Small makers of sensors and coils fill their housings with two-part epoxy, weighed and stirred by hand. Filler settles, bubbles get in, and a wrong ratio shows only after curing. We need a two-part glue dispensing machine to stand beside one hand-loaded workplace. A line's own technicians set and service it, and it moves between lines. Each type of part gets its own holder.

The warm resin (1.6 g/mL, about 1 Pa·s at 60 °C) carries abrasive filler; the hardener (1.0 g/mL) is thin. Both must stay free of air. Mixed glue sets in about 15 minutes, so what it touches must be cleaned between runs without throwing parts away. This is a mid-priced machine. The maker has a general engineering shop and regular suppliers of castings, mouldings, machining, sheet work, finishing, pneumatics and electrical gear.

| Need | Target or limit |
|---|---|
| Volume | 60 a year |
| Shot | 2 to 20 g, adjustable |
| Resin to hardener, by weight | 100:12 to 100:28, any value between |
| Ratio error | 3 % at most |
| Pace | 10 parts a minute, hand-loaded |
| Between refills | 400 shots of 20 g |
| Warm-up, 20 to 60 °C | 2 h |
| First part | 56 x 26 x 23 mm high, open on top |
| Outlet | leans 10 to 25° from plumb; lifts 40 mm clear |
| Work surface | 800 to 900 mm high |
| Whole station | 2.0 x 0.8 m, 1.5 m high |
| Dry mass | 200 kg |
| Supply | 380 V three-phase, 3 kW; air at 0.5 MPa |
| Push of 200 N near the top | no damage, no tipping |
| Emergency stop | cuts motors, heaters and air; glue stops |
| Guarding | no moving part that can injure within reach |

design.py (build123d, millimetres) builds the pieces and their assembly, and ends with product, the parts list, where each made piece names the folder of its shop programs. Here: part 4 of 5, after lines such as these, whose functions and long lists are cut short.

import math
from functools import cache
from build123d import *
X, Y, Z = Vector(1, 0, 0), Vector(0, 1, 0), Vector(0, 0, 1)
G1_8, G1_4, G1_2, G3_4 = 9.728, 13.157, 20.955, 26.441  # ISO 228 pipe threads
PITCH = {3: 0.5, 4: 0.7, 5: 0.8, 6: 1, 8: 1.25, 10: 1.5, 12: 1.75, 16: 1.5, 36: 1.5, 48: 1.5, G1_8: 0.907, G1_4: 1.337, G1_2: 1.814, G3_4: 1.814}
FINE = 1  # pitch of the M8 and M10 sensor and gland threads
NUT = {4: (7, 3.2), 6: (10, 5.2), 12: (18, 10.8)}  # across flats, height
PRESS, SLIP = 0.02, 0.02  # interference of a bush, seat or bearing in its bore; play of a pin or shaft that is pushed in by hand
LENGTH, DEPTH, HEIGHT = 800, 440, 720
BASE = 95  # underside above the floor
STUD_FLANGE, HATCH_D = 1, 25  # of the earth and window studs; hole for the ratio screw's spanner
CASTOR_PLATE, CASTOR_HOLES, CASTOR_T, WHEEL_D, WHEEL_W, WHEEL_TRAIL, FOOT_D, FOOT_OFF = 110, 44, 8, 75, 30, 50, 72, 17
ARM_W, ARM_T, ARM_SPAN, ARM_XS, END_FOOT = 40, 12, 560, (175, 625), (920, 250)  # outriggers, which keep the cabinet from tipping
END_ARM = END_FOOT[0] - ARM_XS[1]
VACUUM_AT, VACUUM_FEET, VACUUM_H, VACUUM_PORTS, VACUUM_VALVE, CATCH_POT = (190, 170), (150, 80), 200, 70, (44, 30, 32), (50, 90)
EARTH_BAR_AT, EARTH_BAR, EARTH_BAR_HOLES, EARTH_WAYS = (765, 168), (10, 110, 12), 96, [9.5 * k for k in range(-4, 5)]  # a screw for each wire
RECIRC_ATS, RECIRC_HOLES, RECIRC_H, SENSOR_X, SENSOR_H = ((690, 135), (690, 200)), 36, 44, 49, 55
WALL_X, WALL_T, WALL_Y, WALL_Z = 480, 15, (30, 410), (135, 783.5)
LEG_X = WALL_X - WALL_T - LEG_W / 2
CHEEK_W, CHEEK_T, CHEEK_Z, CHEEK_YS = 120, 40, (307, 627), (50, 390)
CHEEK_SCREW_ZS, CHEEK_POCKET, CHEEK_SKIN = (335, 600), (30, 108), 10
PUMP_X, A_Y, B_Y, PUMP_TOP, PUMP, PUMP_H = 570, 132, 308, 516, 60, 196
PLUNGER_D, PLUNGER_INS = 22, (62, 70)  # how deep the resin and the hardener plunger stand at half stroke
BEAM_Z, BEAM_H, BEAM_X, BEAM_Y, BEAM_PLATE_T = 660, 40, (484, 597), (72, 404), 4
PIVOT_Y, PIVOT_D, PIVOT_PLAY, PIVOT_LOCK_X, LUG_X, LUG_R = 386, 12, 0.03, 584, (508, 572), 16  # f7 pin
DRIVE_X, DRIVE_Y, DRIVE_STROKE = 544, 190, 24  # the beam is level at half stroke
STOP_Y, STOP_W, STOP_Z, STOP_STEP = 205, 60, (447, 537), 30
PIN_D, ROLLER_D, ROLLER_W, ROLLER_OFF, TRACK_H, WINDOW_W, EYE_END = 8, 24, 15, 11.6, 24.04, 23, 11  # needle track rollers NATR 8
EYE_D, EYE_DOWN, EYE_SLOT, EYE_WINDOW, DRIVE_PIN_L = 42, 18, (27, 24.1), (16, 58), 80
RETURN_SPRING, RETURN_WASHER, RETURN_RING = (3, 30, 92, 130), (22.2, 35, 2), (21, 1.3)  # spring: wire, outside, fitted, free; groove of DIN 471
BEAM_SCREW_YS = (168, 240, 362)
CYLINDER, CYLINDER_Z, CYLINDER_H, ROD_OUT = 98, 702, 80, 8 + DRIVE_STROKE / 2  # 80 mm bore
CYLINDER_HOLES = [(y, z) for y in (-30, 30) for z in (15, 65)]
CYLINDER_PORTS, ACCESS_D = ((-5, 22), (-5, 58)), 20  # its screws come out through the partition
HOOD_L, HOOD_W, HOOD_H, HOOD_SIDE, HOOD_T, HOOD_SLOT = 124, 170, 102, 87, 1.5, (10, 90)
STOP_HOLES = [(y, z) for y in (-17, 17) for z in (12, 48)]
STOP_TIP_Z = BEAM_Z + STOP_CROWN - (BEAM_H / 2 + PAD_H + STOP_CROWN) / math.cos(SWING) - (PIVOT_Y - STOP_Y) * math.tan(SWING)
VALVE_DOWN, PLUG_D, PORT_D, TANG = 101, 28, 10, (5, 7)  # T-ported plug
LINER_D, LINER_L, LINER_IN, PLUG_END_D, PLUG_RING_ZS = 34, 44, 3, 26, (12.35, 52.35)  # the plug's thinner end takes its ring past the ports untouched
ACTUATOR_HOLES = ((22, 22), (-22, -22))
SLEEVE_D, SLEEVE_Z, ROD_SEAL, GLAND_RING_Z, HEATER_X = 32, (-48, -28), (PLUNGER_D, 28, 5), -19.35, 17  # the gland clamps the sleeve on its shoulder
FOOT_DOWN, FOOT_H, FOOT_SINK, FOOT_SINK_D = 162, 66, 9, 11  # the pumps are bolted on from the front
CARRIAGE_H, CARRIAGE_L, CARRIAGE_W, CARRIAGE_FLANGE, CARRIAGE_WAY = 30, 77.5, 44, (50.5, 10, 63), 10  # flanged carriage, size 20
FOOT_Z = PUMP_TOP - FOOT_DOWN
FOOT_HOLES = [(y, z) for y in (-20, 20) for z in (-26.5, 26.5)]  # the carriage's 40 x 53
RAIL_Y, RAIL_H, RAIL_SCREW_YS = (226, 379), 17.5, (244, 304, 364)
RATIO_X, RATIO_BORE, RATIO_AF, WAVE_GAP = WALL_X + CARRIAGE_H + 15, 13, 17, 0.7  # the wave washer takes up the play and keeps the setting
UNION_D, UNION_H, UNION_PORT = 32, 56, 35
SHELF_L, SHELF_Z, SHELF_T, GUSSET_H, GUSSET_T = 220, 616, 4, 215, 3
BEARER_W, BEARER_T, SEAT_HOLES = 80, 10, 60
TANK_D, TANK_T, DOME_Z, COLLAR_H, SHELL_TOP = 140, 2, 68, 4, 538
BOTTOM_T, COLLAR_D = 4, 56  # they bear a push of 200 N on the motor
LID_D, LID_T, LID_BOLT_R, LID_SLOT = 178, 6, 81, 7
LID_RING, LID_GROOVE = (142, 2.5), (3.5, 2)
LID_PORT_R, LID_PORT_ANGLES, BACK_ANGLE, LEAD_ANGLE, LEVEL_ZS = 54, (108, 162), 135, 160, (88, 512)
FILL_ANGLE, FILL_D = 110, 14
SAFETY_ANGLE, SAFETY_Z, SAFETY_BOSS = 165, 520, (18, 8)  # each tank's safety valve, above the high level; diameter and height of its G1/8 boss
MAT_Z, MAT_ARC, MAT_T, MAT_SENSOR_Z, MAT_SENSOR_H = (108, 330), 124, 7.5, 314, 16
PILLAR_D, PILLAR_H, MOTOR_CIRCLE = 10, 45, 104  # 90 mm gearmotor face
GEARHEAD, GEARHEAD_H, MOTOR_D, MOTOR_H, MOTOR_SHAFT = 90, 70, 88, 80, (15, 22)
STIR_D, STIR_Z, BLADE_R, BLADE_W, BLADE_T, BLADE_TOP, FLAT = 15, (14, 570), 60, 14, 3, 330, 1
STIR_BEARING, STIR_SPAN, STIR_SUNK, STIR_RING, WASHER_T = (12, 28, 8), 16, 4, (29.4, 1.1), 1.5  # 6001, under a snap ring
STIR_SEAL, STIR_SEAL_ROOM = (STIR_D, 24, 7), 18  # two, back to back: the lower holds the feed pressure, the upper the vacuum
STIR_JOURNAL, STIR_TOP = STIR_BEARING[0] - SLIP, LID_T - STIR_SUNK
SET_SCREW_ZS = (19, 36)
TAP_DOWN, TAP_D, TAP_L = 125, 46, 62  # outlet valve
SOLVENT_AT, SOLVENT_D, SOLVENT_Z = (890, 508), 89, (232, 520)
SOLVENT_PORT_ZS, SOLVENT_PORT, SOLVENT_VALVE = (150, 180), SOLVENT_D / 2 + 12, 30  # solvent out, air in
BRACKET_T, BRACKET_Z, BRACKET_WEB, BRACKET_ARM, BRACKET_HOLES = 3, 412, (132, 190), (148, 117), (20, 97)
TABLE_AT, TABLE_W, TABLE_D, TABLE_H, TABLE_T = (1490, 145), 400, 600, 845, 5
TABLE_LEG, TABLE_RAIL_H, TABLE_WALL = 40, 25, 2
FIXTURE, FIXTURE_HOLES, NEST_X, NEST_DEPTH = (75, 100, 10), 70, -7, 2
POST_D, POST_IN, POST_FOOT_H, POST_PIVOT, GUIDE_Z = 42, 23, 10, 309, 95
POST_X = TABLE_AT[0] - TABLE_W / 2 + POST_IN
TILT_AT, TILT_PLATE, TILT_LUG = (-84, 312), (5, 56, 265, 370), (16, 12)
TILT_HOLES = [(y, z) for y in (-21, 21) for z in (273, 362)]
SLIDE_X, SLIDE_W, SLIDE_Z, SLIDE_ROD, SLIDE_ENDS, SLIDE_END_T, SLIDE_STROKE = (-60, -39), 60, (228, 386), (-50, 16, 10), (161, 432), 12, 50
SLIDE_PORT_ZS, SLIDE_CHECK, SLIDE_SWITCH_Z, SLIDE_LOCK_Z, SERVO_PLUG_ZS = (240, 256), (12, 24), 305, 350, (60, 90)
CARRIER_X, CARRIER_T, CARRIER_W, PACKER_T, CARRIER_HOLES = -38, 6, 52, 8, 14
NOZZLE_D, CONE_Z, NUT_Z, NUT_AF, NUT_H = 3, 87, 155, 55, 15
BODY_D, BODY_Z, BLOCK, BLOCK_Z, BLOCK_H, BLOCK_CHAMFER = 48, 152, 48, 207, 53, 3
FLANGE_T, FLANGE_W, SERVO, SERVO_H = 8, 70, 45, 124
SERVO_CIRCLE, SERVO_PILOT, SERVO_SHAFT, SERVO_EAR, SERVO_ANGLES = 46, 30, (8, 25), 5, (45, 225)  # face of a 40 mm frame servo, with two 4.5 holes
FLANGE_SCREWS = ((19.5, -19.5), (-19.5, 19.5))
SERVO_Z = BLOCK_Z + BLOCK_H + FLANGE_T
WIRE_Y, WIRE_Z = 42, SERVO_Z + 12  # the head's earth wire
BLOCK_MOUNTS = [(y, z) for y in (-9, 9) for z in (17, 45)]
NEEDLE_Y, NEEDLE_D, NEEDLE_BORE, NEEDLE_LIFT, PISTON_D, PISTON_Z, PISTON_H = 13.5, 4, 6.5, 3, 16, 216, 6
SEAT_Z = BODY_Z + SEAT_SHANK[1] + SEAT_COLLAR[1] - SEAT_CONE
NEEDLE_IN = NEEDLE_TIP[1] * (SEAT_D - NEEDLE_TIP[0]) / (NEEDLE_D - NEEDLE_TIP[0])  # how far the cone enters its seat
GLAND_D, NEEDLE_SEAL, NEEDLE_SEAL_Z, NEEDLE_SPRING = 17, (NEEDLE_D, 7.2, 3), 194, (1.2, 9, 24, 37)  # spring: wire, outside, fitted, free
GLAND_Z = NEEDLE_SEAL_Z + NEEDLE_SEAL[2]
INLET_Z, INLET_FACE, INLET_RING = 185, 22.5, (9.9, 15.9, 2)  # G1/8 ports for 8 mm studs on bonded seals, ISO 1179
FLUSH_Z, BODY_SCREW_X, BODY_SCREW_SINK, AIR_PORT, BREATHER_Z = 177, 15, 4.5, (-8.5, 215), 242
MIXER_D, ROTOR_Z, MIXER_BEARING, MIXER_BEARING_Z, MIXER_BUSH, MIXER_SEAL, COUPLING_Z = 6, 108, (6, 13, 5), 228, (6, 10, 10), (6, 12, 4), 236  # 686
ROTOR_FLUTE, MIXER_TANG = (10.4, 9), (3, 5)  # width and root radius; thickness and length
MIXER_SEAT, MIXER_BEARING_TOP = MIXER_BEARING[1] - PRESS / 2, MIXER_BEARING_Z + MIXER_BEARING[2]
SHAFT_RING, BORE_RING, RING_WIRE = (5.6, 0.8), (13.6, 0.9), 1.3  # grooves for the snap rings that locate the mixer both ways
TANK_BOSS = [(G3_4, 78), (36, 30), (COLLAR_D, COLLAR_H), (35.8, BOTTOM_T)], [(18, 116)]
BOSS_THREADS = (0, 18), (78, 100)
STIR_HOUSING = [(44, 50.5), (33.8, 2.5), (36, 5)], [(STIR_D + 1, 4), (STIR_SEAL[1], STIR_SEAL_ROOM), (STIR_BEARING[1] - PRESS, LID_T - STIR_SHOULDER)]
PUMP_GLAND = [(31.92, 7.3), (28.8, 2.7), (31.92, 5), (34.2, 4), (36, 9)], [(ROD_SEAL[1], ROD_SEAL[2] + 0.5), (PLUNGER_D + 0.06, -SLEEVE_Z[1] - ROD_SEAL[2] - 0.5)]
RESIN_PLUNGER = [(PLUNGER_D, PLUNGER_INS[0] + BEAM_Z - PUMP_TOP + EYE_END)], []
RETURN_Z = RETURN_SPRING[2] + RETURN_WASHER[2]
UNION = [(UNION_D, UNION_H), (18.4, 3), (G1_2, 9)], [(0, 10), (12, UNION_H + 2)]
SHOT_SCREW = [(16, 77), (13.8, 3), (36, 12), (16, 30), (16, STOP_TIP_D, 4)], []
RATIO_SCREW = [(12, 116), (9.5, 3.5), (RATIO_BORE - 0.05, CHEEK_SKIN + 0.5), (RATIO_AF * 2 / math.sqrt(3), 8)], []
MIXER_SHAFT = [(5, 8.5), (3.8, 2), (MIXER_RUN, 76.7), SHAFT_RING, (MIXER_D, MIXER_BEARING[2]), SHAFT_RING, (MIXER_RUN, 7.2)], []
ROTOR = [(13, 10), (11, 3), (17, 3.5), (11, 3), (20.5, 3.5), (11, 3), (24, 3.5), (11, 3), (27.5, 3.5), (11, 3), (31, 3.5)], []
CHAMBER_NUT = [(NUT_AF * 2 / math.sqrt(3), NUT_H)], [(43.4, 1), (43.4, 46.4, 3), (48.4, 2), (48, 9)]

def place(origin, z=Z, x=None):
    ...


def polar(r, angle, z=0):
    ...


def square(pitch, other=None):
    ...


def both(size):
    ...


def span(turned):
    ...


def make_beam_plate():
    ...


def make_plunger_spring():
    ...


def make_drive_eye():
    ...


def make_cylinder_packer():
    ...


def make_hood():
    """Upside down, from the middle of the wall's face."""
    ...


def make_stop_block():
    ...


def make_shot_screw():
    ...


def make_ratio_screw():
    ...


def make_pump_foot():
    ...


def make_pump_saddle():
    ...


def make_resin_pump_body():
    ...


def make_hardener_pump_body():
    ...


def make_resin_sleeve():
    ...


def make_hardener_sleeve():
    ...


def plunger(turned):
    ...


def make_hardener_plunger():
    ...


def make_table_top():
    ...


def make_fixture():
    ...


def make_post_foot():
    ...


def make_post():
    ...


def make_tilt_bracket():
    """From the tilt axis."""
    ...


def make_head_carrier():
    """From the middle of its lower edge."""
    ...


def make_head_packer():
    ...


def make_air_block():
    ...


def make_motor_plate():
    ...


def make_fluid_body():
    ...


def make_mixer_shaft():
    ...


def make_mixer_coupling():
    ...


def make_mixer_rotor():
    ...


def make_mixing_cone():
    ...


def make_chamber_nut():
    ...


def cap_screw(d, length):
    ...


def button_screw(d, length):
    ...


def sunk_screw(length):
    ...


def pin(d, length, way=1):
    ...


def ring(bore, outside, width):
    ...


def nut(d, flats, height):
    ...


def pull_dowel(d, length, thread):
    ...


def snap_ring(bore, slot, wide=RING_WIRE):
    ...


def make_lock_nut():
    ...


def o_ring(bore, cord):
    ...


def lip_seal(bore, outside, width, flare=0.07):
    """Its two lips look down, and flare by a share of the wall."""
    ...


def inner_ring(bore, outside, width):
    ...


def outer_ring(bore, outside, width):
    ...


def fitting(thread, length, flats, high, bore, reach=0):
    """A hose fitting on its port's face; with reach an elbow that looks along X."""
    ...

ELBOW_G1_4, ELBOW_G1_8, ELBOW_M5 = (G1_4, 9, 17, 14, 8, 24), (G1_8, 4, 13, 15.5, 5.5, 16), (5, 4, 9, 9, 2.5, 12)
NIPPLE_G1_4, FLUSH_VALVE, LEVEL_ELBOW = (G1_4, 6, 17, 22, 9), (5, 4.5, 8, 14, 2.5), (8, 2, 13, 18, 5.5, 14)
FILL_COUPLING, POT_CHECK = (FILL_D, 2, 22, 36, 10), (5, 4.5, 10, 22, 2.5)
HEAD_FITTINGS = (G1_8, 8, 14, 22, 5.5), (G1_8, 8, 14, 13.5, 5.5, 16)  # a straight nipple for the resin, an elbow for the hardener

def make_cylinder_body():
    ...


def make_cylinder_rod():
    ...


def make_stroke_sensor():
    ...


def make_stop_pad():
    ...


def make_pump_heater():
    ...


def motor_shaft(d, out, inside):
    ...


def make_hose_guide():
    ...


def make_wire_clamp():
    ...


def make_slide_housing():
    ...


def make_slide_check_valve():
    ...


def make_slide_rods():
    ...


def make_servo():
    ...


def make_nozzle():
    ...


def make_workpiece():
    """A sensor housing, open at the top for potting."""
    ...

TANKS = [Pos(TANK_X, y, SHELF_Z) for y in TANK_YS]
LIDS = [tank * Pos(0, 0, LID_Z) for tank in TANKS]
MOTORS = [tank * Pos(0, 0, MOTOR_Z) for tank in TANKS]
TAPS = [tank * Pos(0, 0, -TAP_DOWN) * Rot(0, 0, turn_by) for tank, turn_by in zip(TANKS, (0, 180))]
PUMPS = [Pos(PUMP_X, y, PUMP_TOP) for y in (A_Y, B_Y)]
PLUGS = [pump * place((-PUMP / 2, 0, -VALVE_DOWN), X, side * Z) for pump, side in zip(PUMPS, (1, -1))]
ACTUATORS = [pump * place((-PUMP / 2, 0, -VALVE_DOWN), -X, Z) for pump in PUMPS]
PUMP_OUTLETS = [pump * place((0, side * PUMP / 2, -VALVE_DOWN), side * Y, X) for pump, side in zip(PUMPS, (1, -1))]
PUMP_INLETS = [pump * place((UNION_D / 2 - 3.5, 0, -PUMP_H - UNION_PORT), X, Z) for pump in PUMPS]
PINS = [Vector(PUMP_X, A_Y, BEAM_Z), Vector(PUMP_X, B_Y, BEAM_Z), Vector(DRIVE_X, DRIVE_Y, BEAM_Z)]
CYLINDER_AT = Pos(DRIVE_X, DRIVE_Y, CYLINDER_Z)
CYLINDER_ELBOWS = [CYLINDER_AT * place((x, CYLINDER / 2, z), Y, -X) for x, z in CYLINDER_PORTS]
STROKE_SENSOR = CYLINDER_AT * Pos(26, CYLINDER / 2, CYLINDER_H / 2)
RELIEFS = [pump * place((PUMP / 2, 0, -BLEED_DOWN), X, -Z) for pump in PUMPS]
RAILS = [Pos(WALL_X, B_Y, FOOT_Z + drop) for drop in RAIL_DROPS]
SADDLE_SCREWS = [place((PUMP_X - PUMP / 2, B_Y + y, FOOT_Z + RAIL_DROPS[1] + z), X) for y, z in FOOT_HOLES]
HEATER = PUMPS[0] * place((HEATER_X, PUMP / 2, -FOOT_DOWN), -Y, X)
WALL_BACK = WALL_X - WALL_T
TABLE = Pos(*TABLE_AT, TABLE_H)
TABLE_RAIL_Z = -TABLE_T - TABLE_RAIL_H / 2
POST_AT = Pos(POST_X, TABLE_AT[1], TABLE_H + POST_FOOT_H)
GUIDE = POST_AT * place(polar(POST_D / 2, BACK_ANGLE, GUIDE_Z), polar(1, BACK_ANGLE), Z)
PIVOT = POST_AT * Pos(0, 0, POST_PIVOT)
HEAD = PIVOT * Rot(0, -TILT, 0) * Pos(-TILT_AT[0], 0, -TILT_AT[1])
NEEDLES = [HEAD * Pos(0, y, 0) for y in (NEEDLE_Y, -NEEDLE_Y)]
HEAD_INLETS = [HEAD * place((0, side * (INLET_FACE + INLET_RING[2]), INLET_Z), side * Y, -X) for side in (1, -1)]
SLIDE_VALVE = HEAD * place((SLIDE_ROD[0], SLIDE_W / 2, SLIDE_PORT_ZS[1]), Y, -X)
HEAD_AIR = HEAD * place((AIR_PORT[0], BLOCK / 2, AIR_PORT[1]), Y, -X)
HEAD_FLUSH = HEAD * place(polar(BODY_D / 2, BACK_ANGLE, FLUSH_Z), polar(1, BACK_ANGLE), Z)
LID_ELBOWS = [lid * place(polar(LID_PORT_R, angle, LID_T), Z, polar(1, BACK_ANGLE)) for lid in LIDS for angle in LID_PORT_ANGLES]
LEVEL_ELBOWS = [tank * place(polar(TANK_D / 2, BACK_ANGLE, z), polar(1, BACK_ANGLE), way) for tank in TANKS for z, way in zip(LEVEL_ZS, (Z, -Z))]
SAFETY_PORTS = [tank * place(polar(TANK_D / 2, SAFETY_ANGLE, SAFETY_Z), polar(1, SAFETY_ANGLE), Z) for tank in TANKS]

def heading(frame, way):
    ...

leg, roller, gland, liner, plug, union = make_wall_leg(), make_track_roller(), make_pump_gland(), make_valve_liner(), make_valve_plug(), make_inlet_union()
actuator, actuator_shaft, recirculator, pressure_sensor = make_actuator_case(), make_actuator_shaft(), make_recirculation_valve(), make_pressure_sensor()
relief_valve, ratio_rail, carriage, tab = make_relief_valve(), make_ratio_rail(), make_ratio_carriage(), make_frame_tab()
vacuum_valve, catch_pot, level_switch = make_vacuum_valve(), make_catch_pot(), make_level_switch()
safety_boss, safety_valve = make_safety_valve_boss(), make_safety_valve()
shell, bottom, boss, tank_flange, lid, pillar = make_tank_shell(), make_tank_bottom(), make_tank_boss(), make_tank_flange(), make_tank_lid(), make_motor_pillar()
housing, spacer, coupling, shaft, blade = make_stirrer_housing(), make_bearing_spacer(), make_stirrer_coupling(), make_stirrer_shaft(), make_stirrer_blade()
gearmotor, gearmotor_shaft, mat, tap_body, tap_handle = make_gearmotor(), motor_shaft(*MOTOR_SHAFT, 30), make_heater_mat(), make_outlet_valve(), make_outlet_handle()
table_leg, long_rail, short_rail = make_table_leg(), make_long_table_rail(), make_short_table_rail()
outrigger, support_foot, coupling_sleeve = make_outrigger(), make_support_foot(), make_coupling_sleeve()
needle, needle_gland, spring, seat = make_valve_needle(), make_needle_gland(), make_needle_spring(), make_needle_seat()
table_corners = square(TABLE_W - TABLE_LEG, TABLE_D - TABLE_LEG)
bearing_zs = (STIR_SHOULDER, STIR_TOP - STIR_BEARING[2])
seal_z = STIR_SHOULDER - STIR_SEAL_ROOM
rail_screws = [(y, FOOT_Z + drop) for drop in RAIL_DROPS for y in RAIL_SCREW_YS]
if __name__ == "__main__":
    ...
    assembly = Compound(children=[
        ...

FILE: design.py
        place((BEAM_X[0] + 6, PIVOT_Y, BEAM_Z), X) * pull_dowel(PIVOT_D - PIVOT_PLAY, 100, 6),  # Pivot pin
        place((PIVOT_LOCK_X, PIVOT_Y + (PIVOT_D - PIVOT_PLAY) / 2 + 12, BEAM_Z), Y) * pin(6, 12, -1),  # Pivot set screw
        place((BEAM_X[1], PIVOT_Y, BEAM_Z), X, Y) * make_beam_plate(),  # Beam plate
        *[place((BEAM_X[1] + BEAM_PLATE_T, y, BEAM_Z), X) * sunk_screw(12) for y in BEAM_SCREW_YS],  # Beam plate screw
        Pos(PUMP_X, STOP_Y, BEAM_Z - BEAM_H / 2) * make_stop_pad(),  # Stop pad
        *[place(at + X * x, X) * roller for x in (-ROLLER_OFF - ROLLER_W, ROLLER_OFF) for at in PINS[:2]],  # Roller
        place(PINS[2] - X * ROLLER_W / 2, X) * roller,  # Roller
        *[place(at - X * 25, X) * pull_dowel(PIN_D - SLIP, 50, 5) for at in PINS[:2]],  # Plunger pin
        place((BEAM_X[1] - DRIVE_PIN_L - 0.2, DRIVE_Y, BEAM_Z), X) * pull_dowel(PIN_D - SLIP, DRIVE_PIN_L, 5),  # Drive pin
        place((WALL_X, DRIVE_Y, CYLINDER_Z), X, Y) * make_cylinder_packer(),  # Cylinder packer
        CYLINDER_AT * make_cylinder_body(),  # Drive cylinder
        CYLINDER_AT * make_cylinder_rod(),  # Drive cylinder rod
        STROKE_SENSOR * make_stroke_sensor(),  # Stroke sensor
        *[at * fitting(*ELBOW_G1_4) for at in CYLINDER_ELBOWS],  # Cylinder elbow
        *[place((WALL_BACK, DRIVE_Y + y, CYLINDER_Z + z), -X) * cap_screw(10, 45) for y, z in CYLINDER_HOLES],  # Cylinder screw
        Pos(PINS[2] - Z * EYE_DOWN) * make_drive_eye(),  # Drive eye
        place((WALL_X, DEPTH / 2, WALL_Z[1] + HOOD_T), -Z, X) * make_hood(),  # Hood
        *[Pos(LEG_X, y, WALL_Z[1] + HOOD_T) * button_screw(4, 10) for y in CHEEK_YS],  # Hood screw
        Pos(WALL_X, STOP_Y, STOP_Z[0]) * make_stop_block(),  # Stop block
        *[place((WALL_BACK, STOP_Y + y, STOP_Z[0] + z), -X) * cap_screw(8, 30) for y, z in STOP_HOLES],  # Stop block screw
        Pos(PUMP_X, STOP_Y, STOP_TIP_Z - span(SHOT_SCREW)) * make_shot_screw(),  # Shot screw
        Pos(PUMP_X, STOP_Y, STOP_Z[1]) * nut(16, 24, 8),  # Shot lock nut
        place((WALL_X, A_Y, FOOT_Z), X, Y) * make_pump_foot(),  # Pump foot
        *[place((WALL_BACK, A_Y + y, FOOT_Z + z), -X) * cap_screw(6, 25) for y, z in FOOT_HOLES],  # Pump foot screw
        *[PUMPS[0] * place((PUMP / 2 - FOOT_SINK, y, z - FOOT_DOWN), X) * cap_screw(6, 60) for y, z in FOOT_HOLES],  # Resin pump screw
        *[at * ratio_rail for at in RAILS],  # Ratio rail
        *[at * carriage for at in RAILS],  # Ratio carriage
        *[place((WALL_BACK, *at), -X) * ring(6.4, 12, 1.6) for at in rail_screws],  # Ratio rail washer
        *[place((WALL_BACK - 1.6, *at), -X) * cap_screw(6, 25) for at in rail_screws],  # Ratio rail screw
        place((WALL_X + CARRIAGE_H, B_Y, FOOT_Z), X, Y) * make_pump_saddle(),  # Pump saddle
        *[at * ring(6.4, 12, 1.6) for at in SADDLE_SCREWS],  # Saddle washer
        *[at * Pos(0, 0, 1.6) * cap_screw(6, 40) for at in SADDLE_SCREWS],  # Saddle screw
        *[PUMPS[1] * place((PUMP / 2 - FOOT_SINK, y, z - FOOT_DOWN), X) * cap_screw(6, 90) for y, z in FOOT_HOLES],  # Hardener pump screw
        place((RATIO_X, CHEEK_YS[1] + CHEEK_T / 2 + RATIO_SCREW[0][-1][1] - span(RATIO_SCREW), FOOT_Z), Y) * make_ratio_screw(),  # Ratio screw
        place((RATIO_X, CHEEK_YS[1] + CHEEK_T / 2 - CHEEK_SKIN - WAVE_GAP, FOOT_Z), -Y) * make_lock_nut(),  # Ratio screw nut
        place((RATIO_X, CHEEK_YS[1] + CHEEK_T / 2 - CHEEK_SKIN, FOOT_Z), -Y) * ring(13, 24, 0.5),  # Wave washer
        PUMPS[0] * make_resin_pump_body(),  # Resin pump body
        PUMPS[1] * make_hardener_pump_body(),  # Hardener pump body
        PUMPS[0] * Pos(0, 0, SLEEVE_Z[0]) * make_resin_sleeve(),  # Resin sleeve
        PUMPS[1] * Pos(0, 0, SLEEVE_Z[0]) * make_hardener_sleeve(),  # Hardener sleeve
        PUMPS[0] * Pos(0, 0, -PLUNGER_INS[0]) * plunger(RESIN_PLUNGER),  # Resin plunger
        PUMPS[1] * Pos(0, 0, -PLUNGER_INS[1]) * make_hardener_plunger(),  # Hardener plunger
        PUMPS[1] * make_plunger_spring(),  # Plunger spring
        PUMPS[1] * Pos(0, 0, RETURN_SPRING[2]) * ring(*RETURN_WASHER),  # Plunger washer
        PUMPS[1] * Pos(0, 0, RETURN_Z) * snap_ring(*RETURN_RING, 2.8),  # Plunger circlip
        *[pump * Pos(0, 0, SLEEVE_Z[1] + 0.5) * lip_seal(*ROD_SEAL) for pump in PUMPS],  # Plunger seal
        *[pump * Pos(0, 0, -span(PUMP_GLAND)) * gland for pump in PUMPS],  # Pump gland
        *[pump * Pos(0, 0, GLAND_RING_Z) * o_ring(SLEEVE_D - 4, 2) for pump in PUMPS],  # Pump gland ring
        *[at * relief_valve for at in RELIEFS],  # Relief valve
        *[at * Pos(0, 0, LINER_IN) * liner for at in PLUGS],  # Valve liner
        *[at * plug for at in PLUGS],  # Valve plug
        *[at * Pos(0, 0, PLUG_RING_ZS[0]) * o_ring(PLUG_D - 4, 2) for at in PLUGS],  # Plug ring
        *[at * Pos(0, 0, PLUG_RING_ZS[1]) * o_ring(PLUG_END_D - 4, 2) for at in PLUGS],  # Plug end ring
        *[at * actuator for at in ACTUATORS],  # Valve actuator
        *[at * actuator_shaft for at in ACTUATORS],  # Valve actuator shaft
        *[at * Pos(x, y, 6) * cap_screw(4, 12) for at in ACTUATORS for x, y in ACTUATOR_HOLES],  # Actuator screw
        *[pump * Pos(0, 0, -PUMP_H - UNION_H) * union for pump in PUMPS],  # Inlet union
        *[at * fitting(*NIPPLE_G1_4) for at in PUMP_INLETS],  # Suction nipple
        *[at * fitting(*ELBOW_G1_4) for at in PUMP_OUTLETS],  # Outlet elbow
        HEATER * make_pump_heater(),  # Pump heater

        *[tank * Pos(0, 0, DOME_Z) * Rot(0, 0, BACK_ANGLE) * shell for tank in TANKS],  # Tank shell
        *[tank * Pos(0, 0, DOME_Z) * bottom for tank in TANKS],  # Tank bottom
        *[tank * Pos(0, 0, COLLAR_H + BOTTOM_T - span(TANK_BOSS)) * boss for tank in TANKS],  # Tank boss
        *[tank * Pos(0, 0, SHELL_TOP) * tank_flange for tank in TANKS],  # Tank flange
        *[at * fitting(*LEVEL_ELBOW) for at in LEVEL_ELBOWS],  # Level elbow
        *[at * level_switch for at in LEVEL_ELBOWS],  # Level switch
        *[tank * place(polar(TANK_D / 2, FILL_ANGLE, LEVEL_ZS[1]), polar(1, FILL_ANGLE), Z) * fitting(*FILL_COUPLING) for tank in TANKS],  # Fill coupling
        *[at * safety_boss for at in SAFETY_PORTS],  # Safety valve boss
        *[at * Pos(0, 0, SAFETY_BOSS[1]) * safety_valve for at in SAFETY_PORTS],  # Safety valve
        *[tank * Rot(0, 0, BACK_ANGLE - MAT_ARC / 2) * mat for tank in TANKS],  # Heater mat
        *[tank * Pos(0, 0, -SHELF_T - BEARER_T - 10) * nut(36, 50, 10) for tank in TANKS],  # Tank nut
        *[at * tap_body for at in TAPS],  # Outlet valve
        *[at * tap_handle for at in TAPS],  # Outlet valve handle
        *[at * Pos(0, 0, -LID_GROOVE[1] / 2) * o_ring(*LID_RING) for at in LIDS],  # Lid ring
        *[at * lid for at in LIDS],  # Tank lid
        *[at * Pos(polar(LID_BOLT_R, angle, LID_T)) * button_screw(6, 12) for at in LIDS for angle in range(45, 360, 90)],  # Lid screw
        *[at * Pos(polar(MOTOR_CIRCLE / 2, angle)) * pillar for at in LIDS for angle in range(45, 360, 90)],  # Motor pillar
        *[at * fitting(*ELBOW_G1_8) for at in LID_ELBOWS],  # Lid elbow
        *[at * Pos(0, 0, LID_T - span(STIR_HOUSING)) * housing for at in LIDS],  # Stirrer housing
        *[at * Pos(0, 0, -WASHER_T) * ring(36, 44, WASHER_T) for at in LIDS],  # Housing washer
        *[at * place((0, 0, z), way) * lip_seal(*STIR_SEAL) for z, way in ((seal_z, Z), (seal_z + 2 * STIR_SEAL[2], -Z)) for at in LIDS],  # Stirrer seal
        *[at * Pos(0, 0, z) * outer_ring(*STIR_BEARING) for z in bearing_zs for at in LIDS],  # Stirrer bearing outer ring
        *[at * Pos(0, 0, z) * inner_ring(*STIR_BEARING) for z in bearing_zs for at in LIDS],  # Stirrer bearing inner ring
        *[at * Pos(0, 0, bearing_zs[1] - STIR_SPAN) * spacer for at in LIDS],  # Bearing spacer
        *[at * Pos(0, 0, bearing_zs[1] - STIR_SPAN) * ring(STIR_BEARING[0] + 0.2, 16, STIR_SPAN) for at in LIDS],  # Inner spacer
        *[at * Pos(0, 0, STIR_TOP) * snap_ring(STIR_RING[0] - 2 * RING_WIRE, STIR_RING[1]) for at in LIDS],  # Stirrer snap ring
        *[tank * Pos(0, 0, STIR_Z[0]) * shaft for tank in TANKS],  # Stirrer shaft
        *[tank * place(way.cross(Z) * -BLADE_T / 2, way.cross(Z), way) * blade for tank in TANKS for way in (X, -X)],  # Stirrer blade
        *[at * Pos(0, 0, STIR_TOP) * coupling for at in LIDS],  # Stirrer coupling
        *[at * Pos(0, 0, LID_T) * coupling_sleeve for at in LIDS],  # Coupling sleeve
        *[at * place((d / 2 - FLAT + 8, 0, STIR_TOP + z), X) * pin(6, 8, -1) for d, z in zip((STIR_BEARING[0], MOTOR_SHAFT[0]), SET_SCREW_ZS) for at in LIDS],  # Coupling set screw
        *[at * gearmotor for at in MOTORS],  # Gearmotor
        *[at * gearmotor_shaft for at in MOTORS],  # Gearmotor shaft
        *[at * Pos(polar(MOTOR_CIRCLE / 2, angle, GEARHEAD_H - 6)) * cap_screw(6, 75) for at in MOTORS for angle in range(45, 360, 90)],  # Gearmotor screw

        TABLE * Pos(0, 0, -TABLE_T) * make_table_top(),  # Table top
        *[TABLE * Pos(x, y, -TABLE_H) * table_leg for x, y in table_corners],  # Table leg
        *[TABLE * place((x, TABLE_LEG - TABLE_D / 2, TABLE_RAIL_Z), Y, -X) * long_rail for x in both(TABLE_W - TABLE_LEG)],  # Long table rail
        *[TABLE * place((TABLE_LEG - TABLE_W / 2, y, TABLE_RAIL_Z), X, Y) * short_rail for y in both(TABLE_D - TABLE_LEG)],  # Short table rail
        TABLE * make_fixture(),  # Fixture
        *[TABLE * Pos(0, y, FIXTURE[2] - 5) * cap_screw(5, 10) for y in both(FIXTURE_HOLES)],  # Fixture screw
        TABLE * Pos(NEST_X, 0, FIXTURE[2] - NEST_DEPTH) * make_workpiece(),  # Workpiece
        POST_AT * Location((0, 0, -POST_FOOT_H), 30) * make_post_foot(),  # Post foot
        POST_AT * make_post(),  # Post
        place((POST_X, TABLE_AT[1], TABLE_H - TABLE_T - TABLE_WALL), -Z) * cap_screw(12, 35),  # Post screw
        GUIDE * make_hose_guide(),  # Hose guide

        HEAD * Pos(TILT_AT[0], 0, TILT_AT[1]) * make_tilt_bracket(),  # Tilt bracket
        PIVOT * place((0, TILT_LUG[1], 0), Y) * ring(10.5, 20, 2),  # Tilt washer
        PIVOT * place((0, TILT_LUG[1] + 2, 0), Y) * cap_screw(10, 30),  # Tilt clamp screw
        HEAD * make_slide_housing(),  # Head slide
        HEAD * make_slide_rods(),  # Head slide rods
        SLIDE_VALVE * make_slide_check_valve(),  # Slide check valve
        *[HEAD * place((SLIDE_X[0] - TILT_PLATE[0], y, z), -X) * cap_screw(4, 10) for y, z in TILT_HOLES],  # Head slide screw
        HEAD * place((CARRIER_X, 0, SLIDE_ENDS[0]), X, Y) * make_head_carrier(),  # Head carrier
        *[HEAD * place((CARRIER_X - 20, y, SLIDE_ENDS[0] + SLIDE_END_T / 2), -X) * cap_screw(5, 25) for y in both(CARRIER_HOLES)],  # Carrier screw
        HEAD * place((CARRIER_X + CARRIER_T, 0, BLOCK_Z), X, Y) * make_head_packer(),  # Head packer
        HEAD * place((CARRIER_X + CARRIER_T + PACKER_T / 2, BLOCK / 2, WIRE_Z), Y, X) * make_wire_clamp(),  # Wire clamp
        *[HEAD * place((CARRIER_X, y, BLOCK_Z + z), -X) * sunk_screw(20) for y, z in BLOCK_MOUNTS],  # Air block screw
        HEAD * Pos(0, 0, BLOCK_Z) * make_air_block(),  # Air block
        HEAD_AIR * fitting(*ELBOW_M5),  # Air elbow
        HEAD * Pos(0, 0, BLOCK_Z + BLOCK_H) * make_motor_plate(),  # Motor plate
        HEAD * Pos(0, 0, SERVO_Z) * make_servo(),  # Mixer servo
        HEAD * Pos(0, 0, SERVO_Z) * motor_shaft(*SERVO_SHAFT, 30),  # Mixer servo shaft
        *[HEAD * place(polar(SERVO_CIRCLE / 2, angle, SERVO_Z - FLANGE_T), -Z) * sunk_screw(20) for angle in SERVO_ANGLES],  # Servo screw
        *[HEAD * Pos(polar(SERVO_CIRCLE / 2, angle, SERVO_Z + SERVO_EAR)) * nut(4, *NUT[4]) for angle in SERVO_ANGLES],  # Servo nut
        *[HEAD * place((x, y, BLOCK_Z + 3.5), -Z) * cap_screw(3, 55) for x, y in FLANGE_SCREWS],  # Motor plate screw
        HEAD * Pos(0, 0, COUPLING_Z) * make_mixer_coupling(),  # Mixer coupling
        HEAD * place((7, 0, COUPLING_Z + 16), X) * pin(3, 4, -1),  # Mixer set screw
        HEAD * Pos(0, 0, MIXER_BEARING_Z) * outer_ring(*MIXER_BEARING),  # Mixer bearing outer ring
        HEAD * Pos(0, 0, MIXER_BEARING_Z) * inner_ring(*MIXER_BEARING),  # Mixer bearing inner ring
        *[HEAD * place((0, 0, z), way) * snap_ring(*SHAFT_RING) for z, way in ((MIXER_BEARING_Z, -Z), (MIXER_BEARING_TOP, Z))],  # Shaft snap ring
        HEAD * Pos(0, 0, MIXER_BEARING_TOP) * snap_ring(BORE_RING[0] - 2 * RING_WIRE, BORE_RING[1]),  # Bore snap ring
        HEAD * Pos(0, 0, COUPLING_Z + MIXER_TANG[1] - span(MIXER_SHAFT)) * make_mixer_shaft(),  # Mixer shaft
        HEAD * Pos(0, 0, ROTOR_Z) * make_mixer_rotor(),  # Mixer rotor
        HEAD * Pos(0, 0, BODY_Z) * make_fluid_body(),  # Fluid body
        *[HEAD * Pos(x, 0, BLOCK_Z + BLOCK_H - BODY_SCREW_SINK) * cap_screw(4, 55) for x in both(2 * BODY_SCREW_X)],  # Fluid body screw
        HEAD * Pos(0, 0, BLOCK_Z - MIXER_BUSH[2]) * ring(MIXER_D, MIXER_BUSH[1] + PRESS, MIXER_BUSH[2]),  # Mixer bush
        HEAD * Pos(0, 0, BODY_Z) * lip_seal(*MIXER_SEAL),  # Mixer seal
        HEAD * Pos(0, 0, BODY_Z + 2.85) * o_ring(33, 1.5),  # Chamber ring
        HEAD * Pos(0, 0, CONE_Z) * make_mixing_cone(),  # Mixing cone
        HEAD * Location((0, 0, NUT_Z), 30) * make_chamber_nut(),  # Chamber nut
        HEAD * make_nozzle(),  # Dispensing needle
        *[at * Pos(0, 0, BODY_Z) * seat for at in NEEDLES],  # Needle seat
        *[at * Pos(0, 0, SEAT_Z - NEEDLE_IN) * needle for at in NEEDLES],  # Valve needle
        *[at * Pos(0, 0, GLAND_Z) * needle_gland for at in NEEDLES],  # Needle gland

        *[at * Pos(0, 0, NEEDLE_SEAL_Z) * lip_seal(*NEEDLE_SEAL) for at in NEEDLES],  # Needle seal
        *[at * place((0, 0, BLOCK_Z + 6), -Z) * lip_seal(*NEEDLE_SEAL) for at in NEEDLES],  # Needle seal
        *[at * Pos(0, 0, PISTON_Z + 3) * o_ring(PISTON_D - 3, 1.5) for at in NEEDLES],  # Piston ring
        *[at * Pos(0, 0, BLOCK_Z + 3) * o_ring(GLAND_D - 3, 1.5) for at in NEEDLES],  # Gland ring
        *[at * Pos(0, 0, PISTON_Z + PISTON_H) * spring for at in NEEDLES],  # Needle spring
        *[at * Pos(0, 0, -INLET_RING[2]) * ring(*INLET_RING) for at in HEAD_INLETS],  # Inlet seal
        HEAD_INLETS[0] * fitting(*HEAD_FITTINGS[0]),  # Inlet nipple
        HEAD_INLETS[1] * fitting(*HEAD_FITTINGS[1]),  # Inlet elbow
        HEAD_FLUSH * fitting(*FLUSH_VALVE),  # Flush check valve
    ])

    def thread(d, start, end, male=False, pitch=None):
        return {"male": male, "d": d, "pitch": pitch or PITCH[d], "from": list(start), "to": list(end)}

    def axial(d, z0, z1, male=False, pitch=None, x=0, y=0):
        return thread(d, (x, y, z0), (x, y, z1), male, pitch)

    def made(material, finish, *names, **more):
        return {name: {"folder": name.lower().replace(" ", "_"), "material": material, "finish": finish, **more} for name in names}

    def bought(name, material, finish, grams, *threads):
        return {"bought": name, "material": material, "finish": finish, "grams": grams, **({"threads": list(threads)} if threads else {})}

    def hose_fitting(name, size, grams, material="stainless steel 304"):
        return bought(name, material, "stainless steel", grams, axial(size[0], 0, -size[1], True))

    def copies(name, *numbers):
        """copies("Pin", 3) gives Pin-1 to Pin-3; with two numbers the first and the last."""
        return [f"{name}-{k}" for k in range(numbers[0] if len(numbers) > 1 else 1, numbers[-1] + 1)]

    def put(names, way=None, travel=30, **more):
        return {"put": [names] if isinstance(names, str) else names, **({"from": list(way), "travel": travel} if way else {}), **more}

    def group(name, *steps):
        return {"group": name, "steps": list(steps)}

    def joined(kind, first, *others):
        return [[first, other, kind] for other in others]

    def pairs(kind, first, second):
        return [[a, b, kind] for a, b in zip(first, second)]

    def joint(name, kind, on, moves, at, axis, limits=None, **more):
        return {"name": name, "type": kind, "on": on, "moves": moves, "at": list(at), "axis": list(axis), **({"range": list(limits)} if limits else {}), **more}

    S235, DC01, STAINLESS, ALU = "mild steel S235", "steel DC01", "stainless steel 304", "aluminium 6061-T6"
    BLUE, PINK, BEIGE, CYAN, TEAL = "#6e6ee6 paint", "#ffe6f8 paint", "#d7b9a5 paint", "#00e1eb paint", "#00a5af paint"
    CASTOR, HINGE = "levelling castor 75 mm, plate 110, 250 kg", "steel pin pivot for welding, 10 x 50"
    TOWER_UNIT, PANEL_UNIT, BUTTON_UNIT = "signal tower 24 V 4 W, three lamps and buzzer", "touch panel 7 inch, 24 V 6 W", "lit push button 16 mm, square, 24 V"
    STOP_UNIT, SWITCH_UNIT = "emergency stop button 22 mm, twist release, 2 NC", "main switch 4-pole 400 V 20 A, lockable"
    CYLINDER_UNIT = "compact air cylinder 80 x 25, side mounting, with position sensor 24 V, 0 to 10 V over the stroke"
    ACTUATOR_UNIT, RAIL_UNIT = "air vane actuator, 90 degrees, 3 N m at 5 bar, with two end switches 24 V", "profile rail 20, tapped from below, with flanged carriage, 17.8 kN, 270 N m"
    MOTOR_UNIT, TAP_UNIT = "coaxial induction gear motor 90 mm, 230 V 40 W, 25:1, with thermal cut-out", "angle ball valve G3/4, stainless, with hose tail"
    SLIDE_UNIT, SERVO_UNIT = "twin-rod air slide 16 x 50, 120 N at 5 bar, with upper end lock and two end switches 24 V", "AC servo motor 230 V 100 W, 3000 rpm, with 17-bit encoder"
    CERAMIC = "steel plunger 22 with a silicon carbide jacket, lapped to its sleeve"
    up, front = heading(HEAD, Z), heading(HEAD, X)
    high = BLOCK_Z - BODY_Z
    pump_threads = [axial(36, 0, -10), axial(G1_2, -PUMP_H, 14 - PUMP_H)]

    pieces = {
        **made(S235, BLUE, "Left upright", "Right upright", "Tube cap", "Front rail", "Rear rail", "Cross rail", "Middle upright", "Shelf rail", "Side jamb", "Head jamb",
               "Top ledge", "Window ledge", "Frame tab", "Backplate bar", "Floor", "Partition", "Gusset", "Tank bearer"),
        **made(S235, "#e6c8b4 paint", "Shelf"),
        **made(S235, BLUE, "Outrigger", threads=[axial(12, 0, ARM_T, y=y) for y in both(ARM_SPAN)]),
        **made(S235, BLUE, "End outrigger", threads=[axial(12, 0, ARM_T, x=END_ARM - ARM_W / 2)]),
        **made(DC01, PINK, "Lower end panel", "Upper end panel", "Left panel", "Rear panel"),
        **made(DC01, "#c8c8cd paint", "Top cover", "Hood"),
        **made(DC01, BEIGE, "Door"),
        **made("acrylic", "clear #50e650", "Top window", "Front window"),
        **made("galvanised steel DX51D", "zinc steel", "Backplate"),
        **made("FR4", "green plastic", "Driver board"),
        **made(S235, TEAL, "Solvent bracket"),
        **made(ALU, "aluminium", "Pump wall", "Wall leg", "Front cheek", "Pivot cheek", "Beam plate", "Cylinder packer", "Pump foot", "Fixture", "Tilt bracket", "Head carrier", "Head packer"),
        **made("aluminium 7075-T6", "aluminium", "Beam"),
        **made(ALU, "aluminium", "Stop block", threads=[axial(16, STOP_Z[1] - STOP_Z[0], STOP_Z[1] - STOP_Z[0] - 44, x=PUMP_X - WALL_X)]),
        **made(ALU, "aluminium", "Pump saddle", threads=[thread(12, (PUMP / 2, 0, 15), (PUMP / 2 - 24, 0, 15))]),
        **made("phosphor bronze", "bronze", "Pump gland", threads=[axial(36, span(PUMP_GLAND) - PUMP_GLAND[0][-1][1], span(PUMP_GLAND), True)]),
        **made("stainless steel 303", "stainless steel", "Stirrer coupling", "Mixer coupling", "Bearing spacer"),
        **made("stainless steel 420", "stainless steel", "Shot screw", threads=[axial(16, 0, SHOT_SCREW[0][0][1], True)]),
        **made("stainless steel 303", "stainless steel", "Ratio screw", threads=[axial(12, 0, RATIO_SCREW[0][0][1], True)]),
        **made(STAINLESS, "stainless steel", "Resin pump body", "Hardener pump body", threads=pump_threads),
        **made(STAINLESS, "stainless steel", "Inlet union", threads=[axial(G1_2, UNION_H + 3, span(UNION), True)]),
        **made("PTFE", "white plastic", "Hardener sleeve"),
        **made("stainless steel 420", "stainless steel", "Hardener plunger", "Valve liner", "Valve plug", "Valve needle", "Needle seat", "Drive eye"),
        **made(STAINLESS, "stainless steel", "Tank shell", "Tank bottom", "Tank flange", "Motor pillar", "Stirrer shaft", "Stirrer blade", "Coupling sleeve"),
        **made(STAINLESS, "stainless steel", "Tank boss", threads=[axial(G3_4, *BOSS_THREADS[0], True), axial(36, *BOSS_THREADS[1], True)]),
        **made(STAINLESS, "stainless steel", "Tank lid", threads=[axial(36, 0, LID_T)]),
        **made(STAINLESS, "stainless steel", "Stirrer housing", threads=[axial(36, span(STIR_HOUSING) - 5, span(STIR_HOUSING), True)]),
        **made(S235, CYAN, "Table top", "Table leg", "Long table rail", "Short table rail"),
        **made(ALU, TEAL, "Post", "Post foot"),
        **made(ALU, "#dc6ee1 paint", "Air block"),
        **made(ALU, "#6ed26e paint", "Motor plate"),
        **made(STAINLESS, "#dc6ee1 paint", "Fluid body", threads=[axial(48, 8.5, 17, True), *(axial(10, high, GLAND_Z + 1.5 - BODY_Z, False, FINE, y=y) for y in both(2 * NEEDLE_Y))]),
        **made(ALU, "#dc6ee1 paint", "Chamber nut", threads=[axial(48, NUT_H - CHAMBER_NUT[1][-1][1], NUT_H)]),
        **made("phosphor bronze", "bronze", "Needle gland", threads=[axial(10, 3, 8.2, True, FINE)]),
        **made("stainless steel 420", "stainless steel", "Mixer shaft", threads=[axial(5, 0, MIXER_SHAFT[0][0][1], True)]),
        **made(ALU, "aluminium", "Mixer rotor", threads=[axial(5, span(ROTOR), span(ROTOR) - 12)]),
        **made("acetal (POM)", "#e6aa7d plastic", "Mixing cone"),
        **made("spring steel", "steel", "Needle spring", "Plunger spring"),
        **{name: {"bought": size} for size, names in {
            "ISO7380 M6x12": ("Shelf screw", "Vacuum pump screw", "Solvent pot screw", "Tie screw", "Lid screw"), "ISO7380 M4x10": ("Hood screw",), "ISO7380 M4x30": ("Fan screw",),
            "ISO7380 M5x8": ("Backplate screw", "Air unit screw"), "ISO7380 M5x30": ("Valve island screw",), "ISO7380 M4x6": ("Mounting rail screw",), "ISO7380 M3x6": ("Board screw",), "ISO7380 M5x12": ("Earth bar screw", "Recirculation screw"),
            "ISO4762 M8x12": ("Castor screw",), "ISO4762 M8x45": ("Wall screw",), "ISO4762 M8x65": ("Cheek screw",), "ISO4762 M8x20": ("Leg screw",), "ISO4762 M8x30": ("Stop block screw",),
            "ISO4762 M10x45": ("Cylinder screw",), "ISO4762 M6x90": ("Hardener pump screw",), "ISO4762 M6x25": ("Ratio rail screw", "Pump foot screw"), "ISO4762 M6x60": ("Resin pump screw",),
            "ISO4762 M6x40": ("Saddle screw",), "ISO4762 M4x12": ("Actuator screw",), "ISO4762 M6x75": ("Gearmotor screw",), "ISO4762 M5x10": ("Fixture screw",), "ISO4762 M12x35": ("Post screw",),
            "ISO4762 M10x30": ("Tilt clamp screw",), "ISO4762 M4x10": ("Head slide screw",), "ISO4762 M5x25": ("Carrier screw",), "ISO4762 M3x55": ("Motor plate screw",), "ISO4762 M4x55": ("Fluid body screw",),
            "ISO10642 M4x12": ("Beam plate screw",), "ISO10642 M4x20": ("Air block screw", "Servo screw"), "ISO4026 M6x12": ("Pivot set screw",), "ISO4026 M6x8": ("Coupling set screw",), "ISO4026 M3x4": ("Mixer set screw",), "TAPPING 4.2x9.5": ("Panel screw",),
            "STUD M4x30": ("Panel stud",), "STUD M4x10": ("Cover stud",), "STUD M6x16": ("Earth stud",), "STANDOFF M3x10": ("Board standoff",), "CLINCH M4": ("Mounting rail nut",), "CLINCH M5": ("Air unit nut",),
            "ISO4032 M4": ("Panel nut", "Cover nut", "Window nut", "Fan nut", "Bonding nut", "Servo nut"), "ISO4032 M6": ("Earth nut",), "ISO4032 M8x1": ("Guard nut",), "ISO4035 M8x1": ("Guard lock nut",), "ISO4035 M16x1.5": ("Shot lock nut",), "ISO4035 M8": ("Vent nut",), "ISO4035 M12": ("Support foot nut",), "ISO7040 M12": ("Ratio screw nut",),
            "DIN137 M12": ("Wave washer",), "ISO7089 M10": ("Tilt washer",), "ISO7089 M6": ("Ratio rail washer", "Saddle washer"),
            "BEARING 6001": ("Stirrer bearing outer ring", "Stirrer bearing inner ring"), "BEARING 686": ("Mixer bearing outer ring", "Mixer bearing inner ring"),
            "ORING 13x1.5": ("Piston ring",), "ORING 14x1.5": ("Gland ring",)}.items() for name in names},
        # EPDM bears resin, amine hardener and ketone solvent.
        **{name: {"bought": f"ORING {size}", "material": "rubber EPDM"} for name, size in (("Plug ring", "24x2"), ("Plug end ring", "22x2"), ("Pump gland ring", "28x2"), ("Lid ring", "142x2.5"), ("Chamber ring", "33x1.5"))},
        **{name: bought(f"hardened and ground shaft pin {d} {fit} x {length} with pulling thread", "steel", "steel", grams)
           for name, d, fit, length, grams in (("Pivot pin", PIVOT_D, "f7", 100, 86), ("Plunger pin", PIN_D, "g6", 50, 18), ("Drive pin", PIN_D, "g6", DRIVE_PIN_L, 30))},
        "Roller": bought("needle track roller NATR 8, 8 x 24 x 15, 4.7 kN", "steel", "steel", 41),
        "Plunger washer": bought("support washer 22 x 35 x 2, DIN 988", "steel", "steel", 9),
        "Plunger circlip": bought("circlip for a 22 shaft, DIN 471, groove 21 x 1.3", "spring steel", "blackened steel", 1.5),
        "Stirrer snap ring": bought("flat wire snap ring for a 28 bore, groove 29.4 x 1.1", "spring steel", "blackened steel", 0.9),
        "Inner spacer": bought("spacer sleeve 12.2 x 16 x 16, stainless", STAINLESS, "stainless steel", 11),
        "Shaft snap ring": bought("flat wire snap ring for a 6 shaft, groove 5.6 x 0.8", "spring steel", "blackened steel", 0.1),
        "Bore snap ring": bought("flat wire snap ring for a 13 bore, groove 13.6 x 0.9", "spring steel", "blackened steel", 0.3),
        "Hole plug": bought("hole plug 25 mm, flat head 30, panel 0.8 to 3.2", "PA66", "black plastic", 2),
        "Window stud": bought("flanged stud for gluing, M4 x 10", STAINLESS, "stainless steel", 1.5, axial(4, -STUD_FLANGE, -10, True)),
        "Castor plate": bought(CASTOR, "steel", "zinc steel", 760, *(axial(8, 0, -CASTOR_T, x=x, y=y) for x, y in square(CASTOR_HOLES))),
        "Castor fork": bought(CASTOR, "aluminium", "#c8c8cd paint", 620),
        "Castor wheel": bought(CASTOR, "PA6", "black plastic", 130),
        "Support foot": bought("levelling foot M12 x 95, pad 45", "steel", "zinc steel", 200, axial(12, 18, BASE + 10, True)),
        "Magnetic tape": bought("self-adhesive magnet strip 12 x 2", "ferrite magnet", "black plastic", 55),
        "Guard switch": bought("magnetic guard switch M8, 24 V, two contacts", "brass", "nickel", 15, axial(8, 0, 24, True, FINE)),
        "Grommet": bought("rubber grommet for a 32 hole, 26 bore", "rubber", "black rubber", 3),
        "Tower base": bought(TOWER_UNIT, "ABS", "white plastic", 70, axial(22, 0, -14, True, 1.5)),
        "Tower buzzer": bought(TOWER_UNIT, "PC", "#00b400 plastic", 50),
        "Tower white lamp": bought(TOWER_UNIT, "PC", "#d2d2dc plastic", 40),
        "Tower green lamp": bought(TOWER_UNIT, "PC", "#00e100 plastic", 35),
        "Tower red lamp": bought(TOWER_UNIT, "PC", "#c80000 plastic", 30),
        "Tower nut": bought("panel nut M22 x 1.5", "PA6", "white plastic", 3, axial(22, 0, 6, False, 1.5)),
        "Vent": bought("vent filter with M8 hose stem", "aluminium", "#00b400 paint", 12, axial(8, -14, -30, True)),
        "Hinge pin half": bought(HINGE, "steel", BLUE, 18),
        "Hinge socket half": bought(HINGE, "steel", BEIGE, 14),
        "Door magnet": bought("pot magnet 10 x 11.5, 10 N", "steel", "nickel", 7),
        "Touch panel": bought(PANEL_UNIT, "ABS", "#4b4b4b plastic", 560),
        "Touch panel clamp": bought("spring clip frame for a 7 inch touch panel", "steel", "zinc steel", 60),
        "Button": bought(BUTTON_UNIT, "PA6", "white plastic", 10, axial(16, 0, -12, True, FINE)),
        "Shot cap": bought(BUTTON_UNIT, "PC", "#b414b4 plastic", 1),
        "Reset cap": bought(BUTTON_UNIT, "PC", "#c81e1e plastic", 1),
        "Button nut": bought("panel nut M16 x 1", "PA6", "black plastic", 1, axial(16, 0, 5, False, FINE)),
        "Stop button body": bought(STOP_UNIT, "PA6", "white plastic", 14, axial(22, 0, -13, True, 1.5)),
        "Stop button head": bought(STOP_UNIT, "PA6", "#c81e1e plastic", 14),
        "Stop button contacts": bought("contact block 2 NC with its M22 ring", "PA6", "grey plastic", 32, axial(22, 0, -14, False, 1.5)),
        "Bonding stud": bought("flanged earth stud for welding, M4 x 10", "steel", "copper", 1.5, axial(4, -STUD_FLANGE, -10, True)),
        "Tank earth stud": bought("flanged earth stud for welding, M4 x 10, stainless", STAINLESS, "stainless steel", 1.5, axial(4, -STUD_FLANGE, -10, True)),
        "Main switch handle": bought("lockable switch handle, 22 mm", "PA6", "red plastic", 45, axial(22, 0, -13, True, 1.5)),
        "Main switch": bought(SWITCH_UNIT, "PA6", "grey plastic", 140, axial(22, 0, -14, False, 1.5)),
        "Cord gland": bought("cable gland M20 x 1.5", "PA6", "black plastic", 10, axial(20, 0, -10, True, 1.5)),
        "Cord gland nut": bought("gland nut M20 x 1.5", "PA6", "black plastic", 2, axial(20, 0, 5, False, 1.5)),
        "Air inlet": bought("bulkhead push-in union for 8 mm tube, M16 x 1", "brass", "nickel", 30, axial(16, 0, -16, True, FINE)),
        "Pedal socket": bought("circular socket GX16, 2 pins, 24 V", "zinc", "nickel", 12, axial(16, 0, -16, True, FINE)),
        "Bulkhead nut": bought("panel nut M16 x 1, brass", "brass", "nickel", 5, axial(16, 0, 5, False, FINE)),
        "Fan": bought("fan 80 x 25, 24 V 2 W", "PBT", "black plastic", 80),
        "Mounting rail": bought("top-hat rail 35 x 7.5 x 320", "steel", "zinc steel", 110),
        "Short mounting rail": bought("top-hat rail 35 x 7.5 x 180", "steel", "zinc steel", 62),
        "Breaker": bought("circuit breaker with leakage trip, 4-pole 400 V 16 A 30 mA", "PA6", "white plastic", 450),
        "Contactor": bought("contactor 3-pole 400 V 12 A, coil 24 V", "PA6", "grey plastic", 380),
        "Safety relay": bought("safety relay 24 V, two channels", "PA6", "yellow plastic", 190),
        "Power supply": bought("rail power supply 230 V to 24 V 120 W, 5 A", "aluminium", "aluminium", 600),
        "Fuses": bought("row of six fuse terminals 5 x 20, 250 V, with fuses of 2 to 6.3 A", "PA6", "black plastic", 90),
        "Servo drive": bought("servo drive 230 V 100 W, 1.1 A, 3.3 A peak", "ABS", "black plastic", 750),
        "PLC": bought("PLC 24 V, 24 inputs, 4 analogue inputs, 24 transistor outputs, pulse output", "ABS", "#3c4650 plastic", 480),
        "Temperature module": bought("temperature controller module 24 V, four zones", "ABS", "#3c4650 plastic", 190),
        "Heater relay": bought("solid state relay 230 V 10 A on its heat sink, control 24 V", "PA6", "black plastic", 200),
        "Terminals": bought("row of 13 terminals, six of them earth terminals, 2.5 mm2", "PA6", "grey plastic", 120),
        "Inlet terminals": bought("row of five covered terminals for L1, L2, L3, N and earth, 4 mm2", "PA6", "grey plastic", 55),
        "Earth bar": bought("brass earth bar, nine ways with a screw each", "brass", "brass", 100, *(axial(5, 0, EARTH_BAR[2], y=y) for y in both(EARTH_BAR_HOLES))),
        "Motor relays": bought("relay module, three relays 230 V 6 A with run capacitors", "PA6", "grey plastic", 260),
        "Vacuum pump": bought("oil-free vacuum pump 230 V 180 W with two inlets, a check valve in each, gauge, piped exhaust and thermal cut-out", "aluminium", "dark grey paint", 5600, *(axial(6, 0, 10, x=x, y=y) for x, y in square(*VACUUM_FEET)),
                              *(axial(G1_4, VACUUM_H, VACUUM_H - 11, x=x) for x in both(VACUUM_PORTS))),
        "Vacuum valve": bought("air-operated 3/2 valve G1/4, vacuum to 6 bar, spring return", "aluminium", "aluminium", 130, axial(G1_4, 0, -9, True), axial(G1_4, VACUUM_VALVE[2], VACUUM_VALVE[2] - 11)),
        "Catch pot": bought("vacuum trap (catch pot) 0.15 L with float shut-off, G1/4, 6 bar", STAINLESS, "stainless steel", 220, axial(G1_4, 0, -9, True)),
        "Valve island": bought("valve island, eleven 5/2 spring-return solenoid valves 24 V 0.6 W, one with its own regulator", "aluminium", "aluminium", 1550),
        "Air filter": bought("air filter-regulator G1/4 with gauge and solenoid dump valve 24 V 2 W, 10 bar", "aluminium", "grey plastic", 420),
        "Feed regulator": bought("air regulator 0 to 2 bar with dryer, gauge, safety valve, and two outlets with a check valve each", "aluminium", "grey plastic", 380),
        "Recirculation valve": bought("air-operated 3/2 fluid valve G1/4 on its manifold, stainless, 60 bar", STAINLESS, "stainless steel", 1150, *(axial(5, 0, 12, x=x) for x in both(RECIRC_HOLES)),
                                      axial(G1_4, RECIRC_H, RECIRC_H - 12, x=SENSOR_X)),
        "Pressure sensor": bought("pressure sensor 0 to 60 bar, flush diaphragm G1/4, 24 V, 0 to 10 V", STAINLESS, "stainless steel", 70, axial(G1_4, 0, -10, True)),
        "Relief valve": bought("relief valve G1/8, stainless, set to 45 bar, with bleed knob and hose tail", STAINLESS, "stainless steel", 55, axial(G1_8, 0, -8, True)),
        "Solvent pot": bought("solvent pressure pot 1.8 L, 6 bar", STAINLESS, TEAL, 1500, *(thread(6, (0, 47, BRACKET_Z + z - SOLVENT_Z[0]), (0, 35, BRACKET_Z + z - SOLVENT_Z[0])) for z in BRACKET_HOLES),
                              *(thread(d, (0, -SOLVENT_PORT, z), (0, 9 - SOLVENT_PORT, z)) for z, d in zip(SOLVENT_PORT_ZS, (G1_8, 5)))),
        "Solvent valve": bought("air-operated 2/2 solvent valve G1/8, stainless and PTFE, shut at rest, with a check valve for purge air behind its seat", STAINLESS, "stainless steel", 170, axial(G1_8, 0, -8, True)),
        "Pot check valve": hose_fitting("check valve M5 for 4 mm tube, stainless, with vent button", POT_CHECK, 9),
        "Pivot bush": bought("sintered bronze flanged bush 12 x 18 x 20, ISO 2795", "sintered bronze", "bronze", 23),
        "Stop pad": bought("hardened rest button 17 x 5, M8 stud", "steel", "blackened steel", 12, axial(8, 0, 8, True)),
        "Drive cylinder": bought(CYLINDER_UNIT, "aluminium", "aluminium", 1470, *(thread(10, (-CYLINDER / 2, y, z), (18 - CYLINDER / 2, y, z)) for y, z in CYLINDER_HOLES),
                                 *(thread(G1_4, (x, CYLINDER / 2, z), (x, CYLINDER / 2 - 11, z)) for x, z in CYLINDER_PORTS)),
        "Drive cylinder rod": bought(CYLINDER_UNIT, "steel", "chrome", 200, axial(16, -ROD_OUT, 20 - ROD_OUT)),
        "Stroke sensor": bought(CYLINDER_UNIT, "PA6", "black plastic", 15),
        "Cylinder elbow": hose_fitting("push-in elbow G1/4 with throttle, for 6 mm tube", ELBOW_G1_4, 30, "brass"),
        "Ratio rail": bought(RAIL_UNIT, "steel", "steel", 330, *(thread(6, (0, y - B_Y, 0), (10, y - B_Y, 0)) for y in RAIL_SCREW_YS)),
        "Ratio carriage": bought(RAIL_UNIT, "steel", "steel", 400, *(thread(6, (CARRIAGE_H, y, z), (CARRIAGE_H - CARRIAGE_FLANGE[1], y, z)) for y, z in FOOT_HOLES)),
        "Resin sleeve": bought("silicon carbide sleeve 22 x 32 x 20", "ceramic", "dark grey plastic", 26),
        "Resin plunger": bought(CERAMIC, "stainless steel 420", "steel", 550),
        "Plunger seal": bought("U-cup rod seal 22 x 28 x 5, EPDM", "rubber EPDM", "black rubber", 1),
        "Valve actuator": bought(ACTUATOR_UNIT, "aluminium", "aluminium", 300),
        "Valve actuator shaft": bought(ACTUATOR_UNIT, "steel", "steel", 15),
        "Suction nipple": hose_fitting("hose nipple G1/4, stainless, for a hose of 12 bore", NIPPLE_G1_4, 25),
        "Outlet elbow": hose_fitting("hose elbow G1/4, stainless, 100 bar", ELBOW_G1_4, 40),
        "Pump heater": bought("screw-in cartridge heater 230 V 100 W with sensor and thermal fuse", STAINLESS, "stainless steel", 30, axial(G1_8, 0, 7, True)),
        "Level elbow": bought("weld-in compression elbow for 8 mm FEP tube", STAINLESS, "stainless steel", 22),
        "Level switch": bought("clip-on optical level switch for 8 mm tube, 24 V", "PBT", "black plastic", 10),
        "Fill coupling": bought("weld-in self-sealing quick coupling, 10 bore, for the hose that sucks from the drum", STAINLESS, "stainless steel", 70),
        "Safety valve boss": bought("weld-in boss G1/8, stainless", STAINLESS, "stainless steel", 12, axial(G1_8, SAFETY_BOSS[1], -TANK_T)),
        "Safety valve": bought("safety valve G1/8, stainless, set to 2.5 bar, with vacuum-tight EPDM seat and pull ring", STAINLESS, "stainless steel", 22, axial(G1_8, 0, -7, True)),
        "Heater mat": bought("self-adhesive silicone heater 230 V 150 W with foam lagging, sensor, thermostat and thermal fuse", "silicone", "#c8643c rubber", 150),
        "Tank nut": bought("thin nut M36 x 1.5, stainless", STAINLESS, "stainless steel", 90, axial(36, 0, 10)),
        "Outlet valve": bought(TAP_UNIT, STAINLESS, "stainless steel", 480, axial(G3_4, TAP_L / 2, TAP_L / 2 - 14)),
        "Outlet valve handle": bought(TAP_UNIT, STAINLESS, "stainless steel", 110),
        "Lid elbow": hose_fitting("hose elbow G1/8, stainless", ELBOW_G1_8, 22),
        "Housing washer": bought("PTFE sealing ring 36 x 44 x 1.5", "PTFE", "white plastic", 2),
        "Stirrer seal": bought("pressure shaft seal 15 x 24 x 7, 5 bar, EPDM", "rubber EPDM", "black rubber", 4),
        "Gearmotor": bought(MOTOR_UNIT, "aluminium", "#b4b4b9 paint", 3430),
        "Gearmotor shaft": bought(MOTOR_UNIT, "steel", "steel", 70),
        "Workpiece": {**bought("sensor housing to be potted", "PBT", "#464646 plastic", 12), "prop": True},
        "Hose guide": bought("rubber-lined twin hose clamp, 29 and 20 bore, on an M6 stud", "steel", TEAL, 55, axial(6, 0, -8, True)),
        "Wire clamp": bought("stand-off cable clamp for 3 mm, on an M4 stud", "PA6", "black plastic", 1, axial(4, 0, -6, True)),
        "Head slide": bought(SLIDE_UNIT, "aluminium", "aluminium", 480, *(thread(4, (SLIDE_X[0], y, z), (SLIDE_X[0] + 6, y, z)) for y, z in TILT_HOLES),
                             thread(5, *((SLIDE_ROD[0], SLIDE_W / 2 - deep, SLIDE_PORT_ZS[1]) for deep in (0, 5)))),
        "Head slide rods": bought(SLIDE_UNIT, "steel", "chrome", 380),
        "Slide check valve": bought("pilot check valve M5 with throttle, for 4 mm tube", "brass", "nickel", 16, axial(5, 0, -4, True)),
        "Air elbow": hose_fitting("push-in elbow M5 for 4 mm tube", ELBOW_M5, 4, "brass"),
        "Mixer servo": bought(SERVO_UNIT, "aluminium", "#6ed26e paint", 710),
        "Mixer servo shaft": bought(SERVO_UNIT, "steel", "steel", 18),
        "Mixer bush": bought("sintered bronze bush 6 x 10 x 10, ISO 2795", "sintered bronze", "bronze", 3),
        "Mixer seal": {**bought("spring-energised PTFE shaft seal 6 x 12 x 4", "PTFE", "white plastic", 0.6), "flexible": True},
        "Needle seal": {**bought("spring-energised PTFE rod seal 4 x 7.2 x 3", "PTFE", "white plastic", 0.2), "flexible": True},
        "Dispensing needle": bought("dispensing needle 3 x 87, M6 hub", STAINLESS, "blackened steel", 3, axial(6, CONE_Z, CONE_Z + 8, True)),
        "Inlet seal": bought("bonded seal G1/8, stainless and EPDM", STAINLESS, "stainless steel", 1.5),
        "Inlet nipple": hose_fitting("hose nipple G1/8, stainless, 100 bar", HEAD_FITTINGS[0], 20),
        "Inlet elbow": hose_fitting("adjustable hose elbow G1/8, stainless, 100 bar", HEAD_FITTINGS[1], 24),
        "Flush check valve": hose_fitting("check valve M5 for 4 mm tube, stainless", FLUSH_VALVE, 4),
    }

    pump_parts = lambda n: [f"{name}-{n}" for name in ("Plunger seal", "Pump gland", "Pump gland ring", "Relief valve", "Valve liner", "Valve actuator", "Inlet union", "Suction nipple", "Outlet elbow")] + copies("Actuator screw", 2 * n - 1, 2 * n)
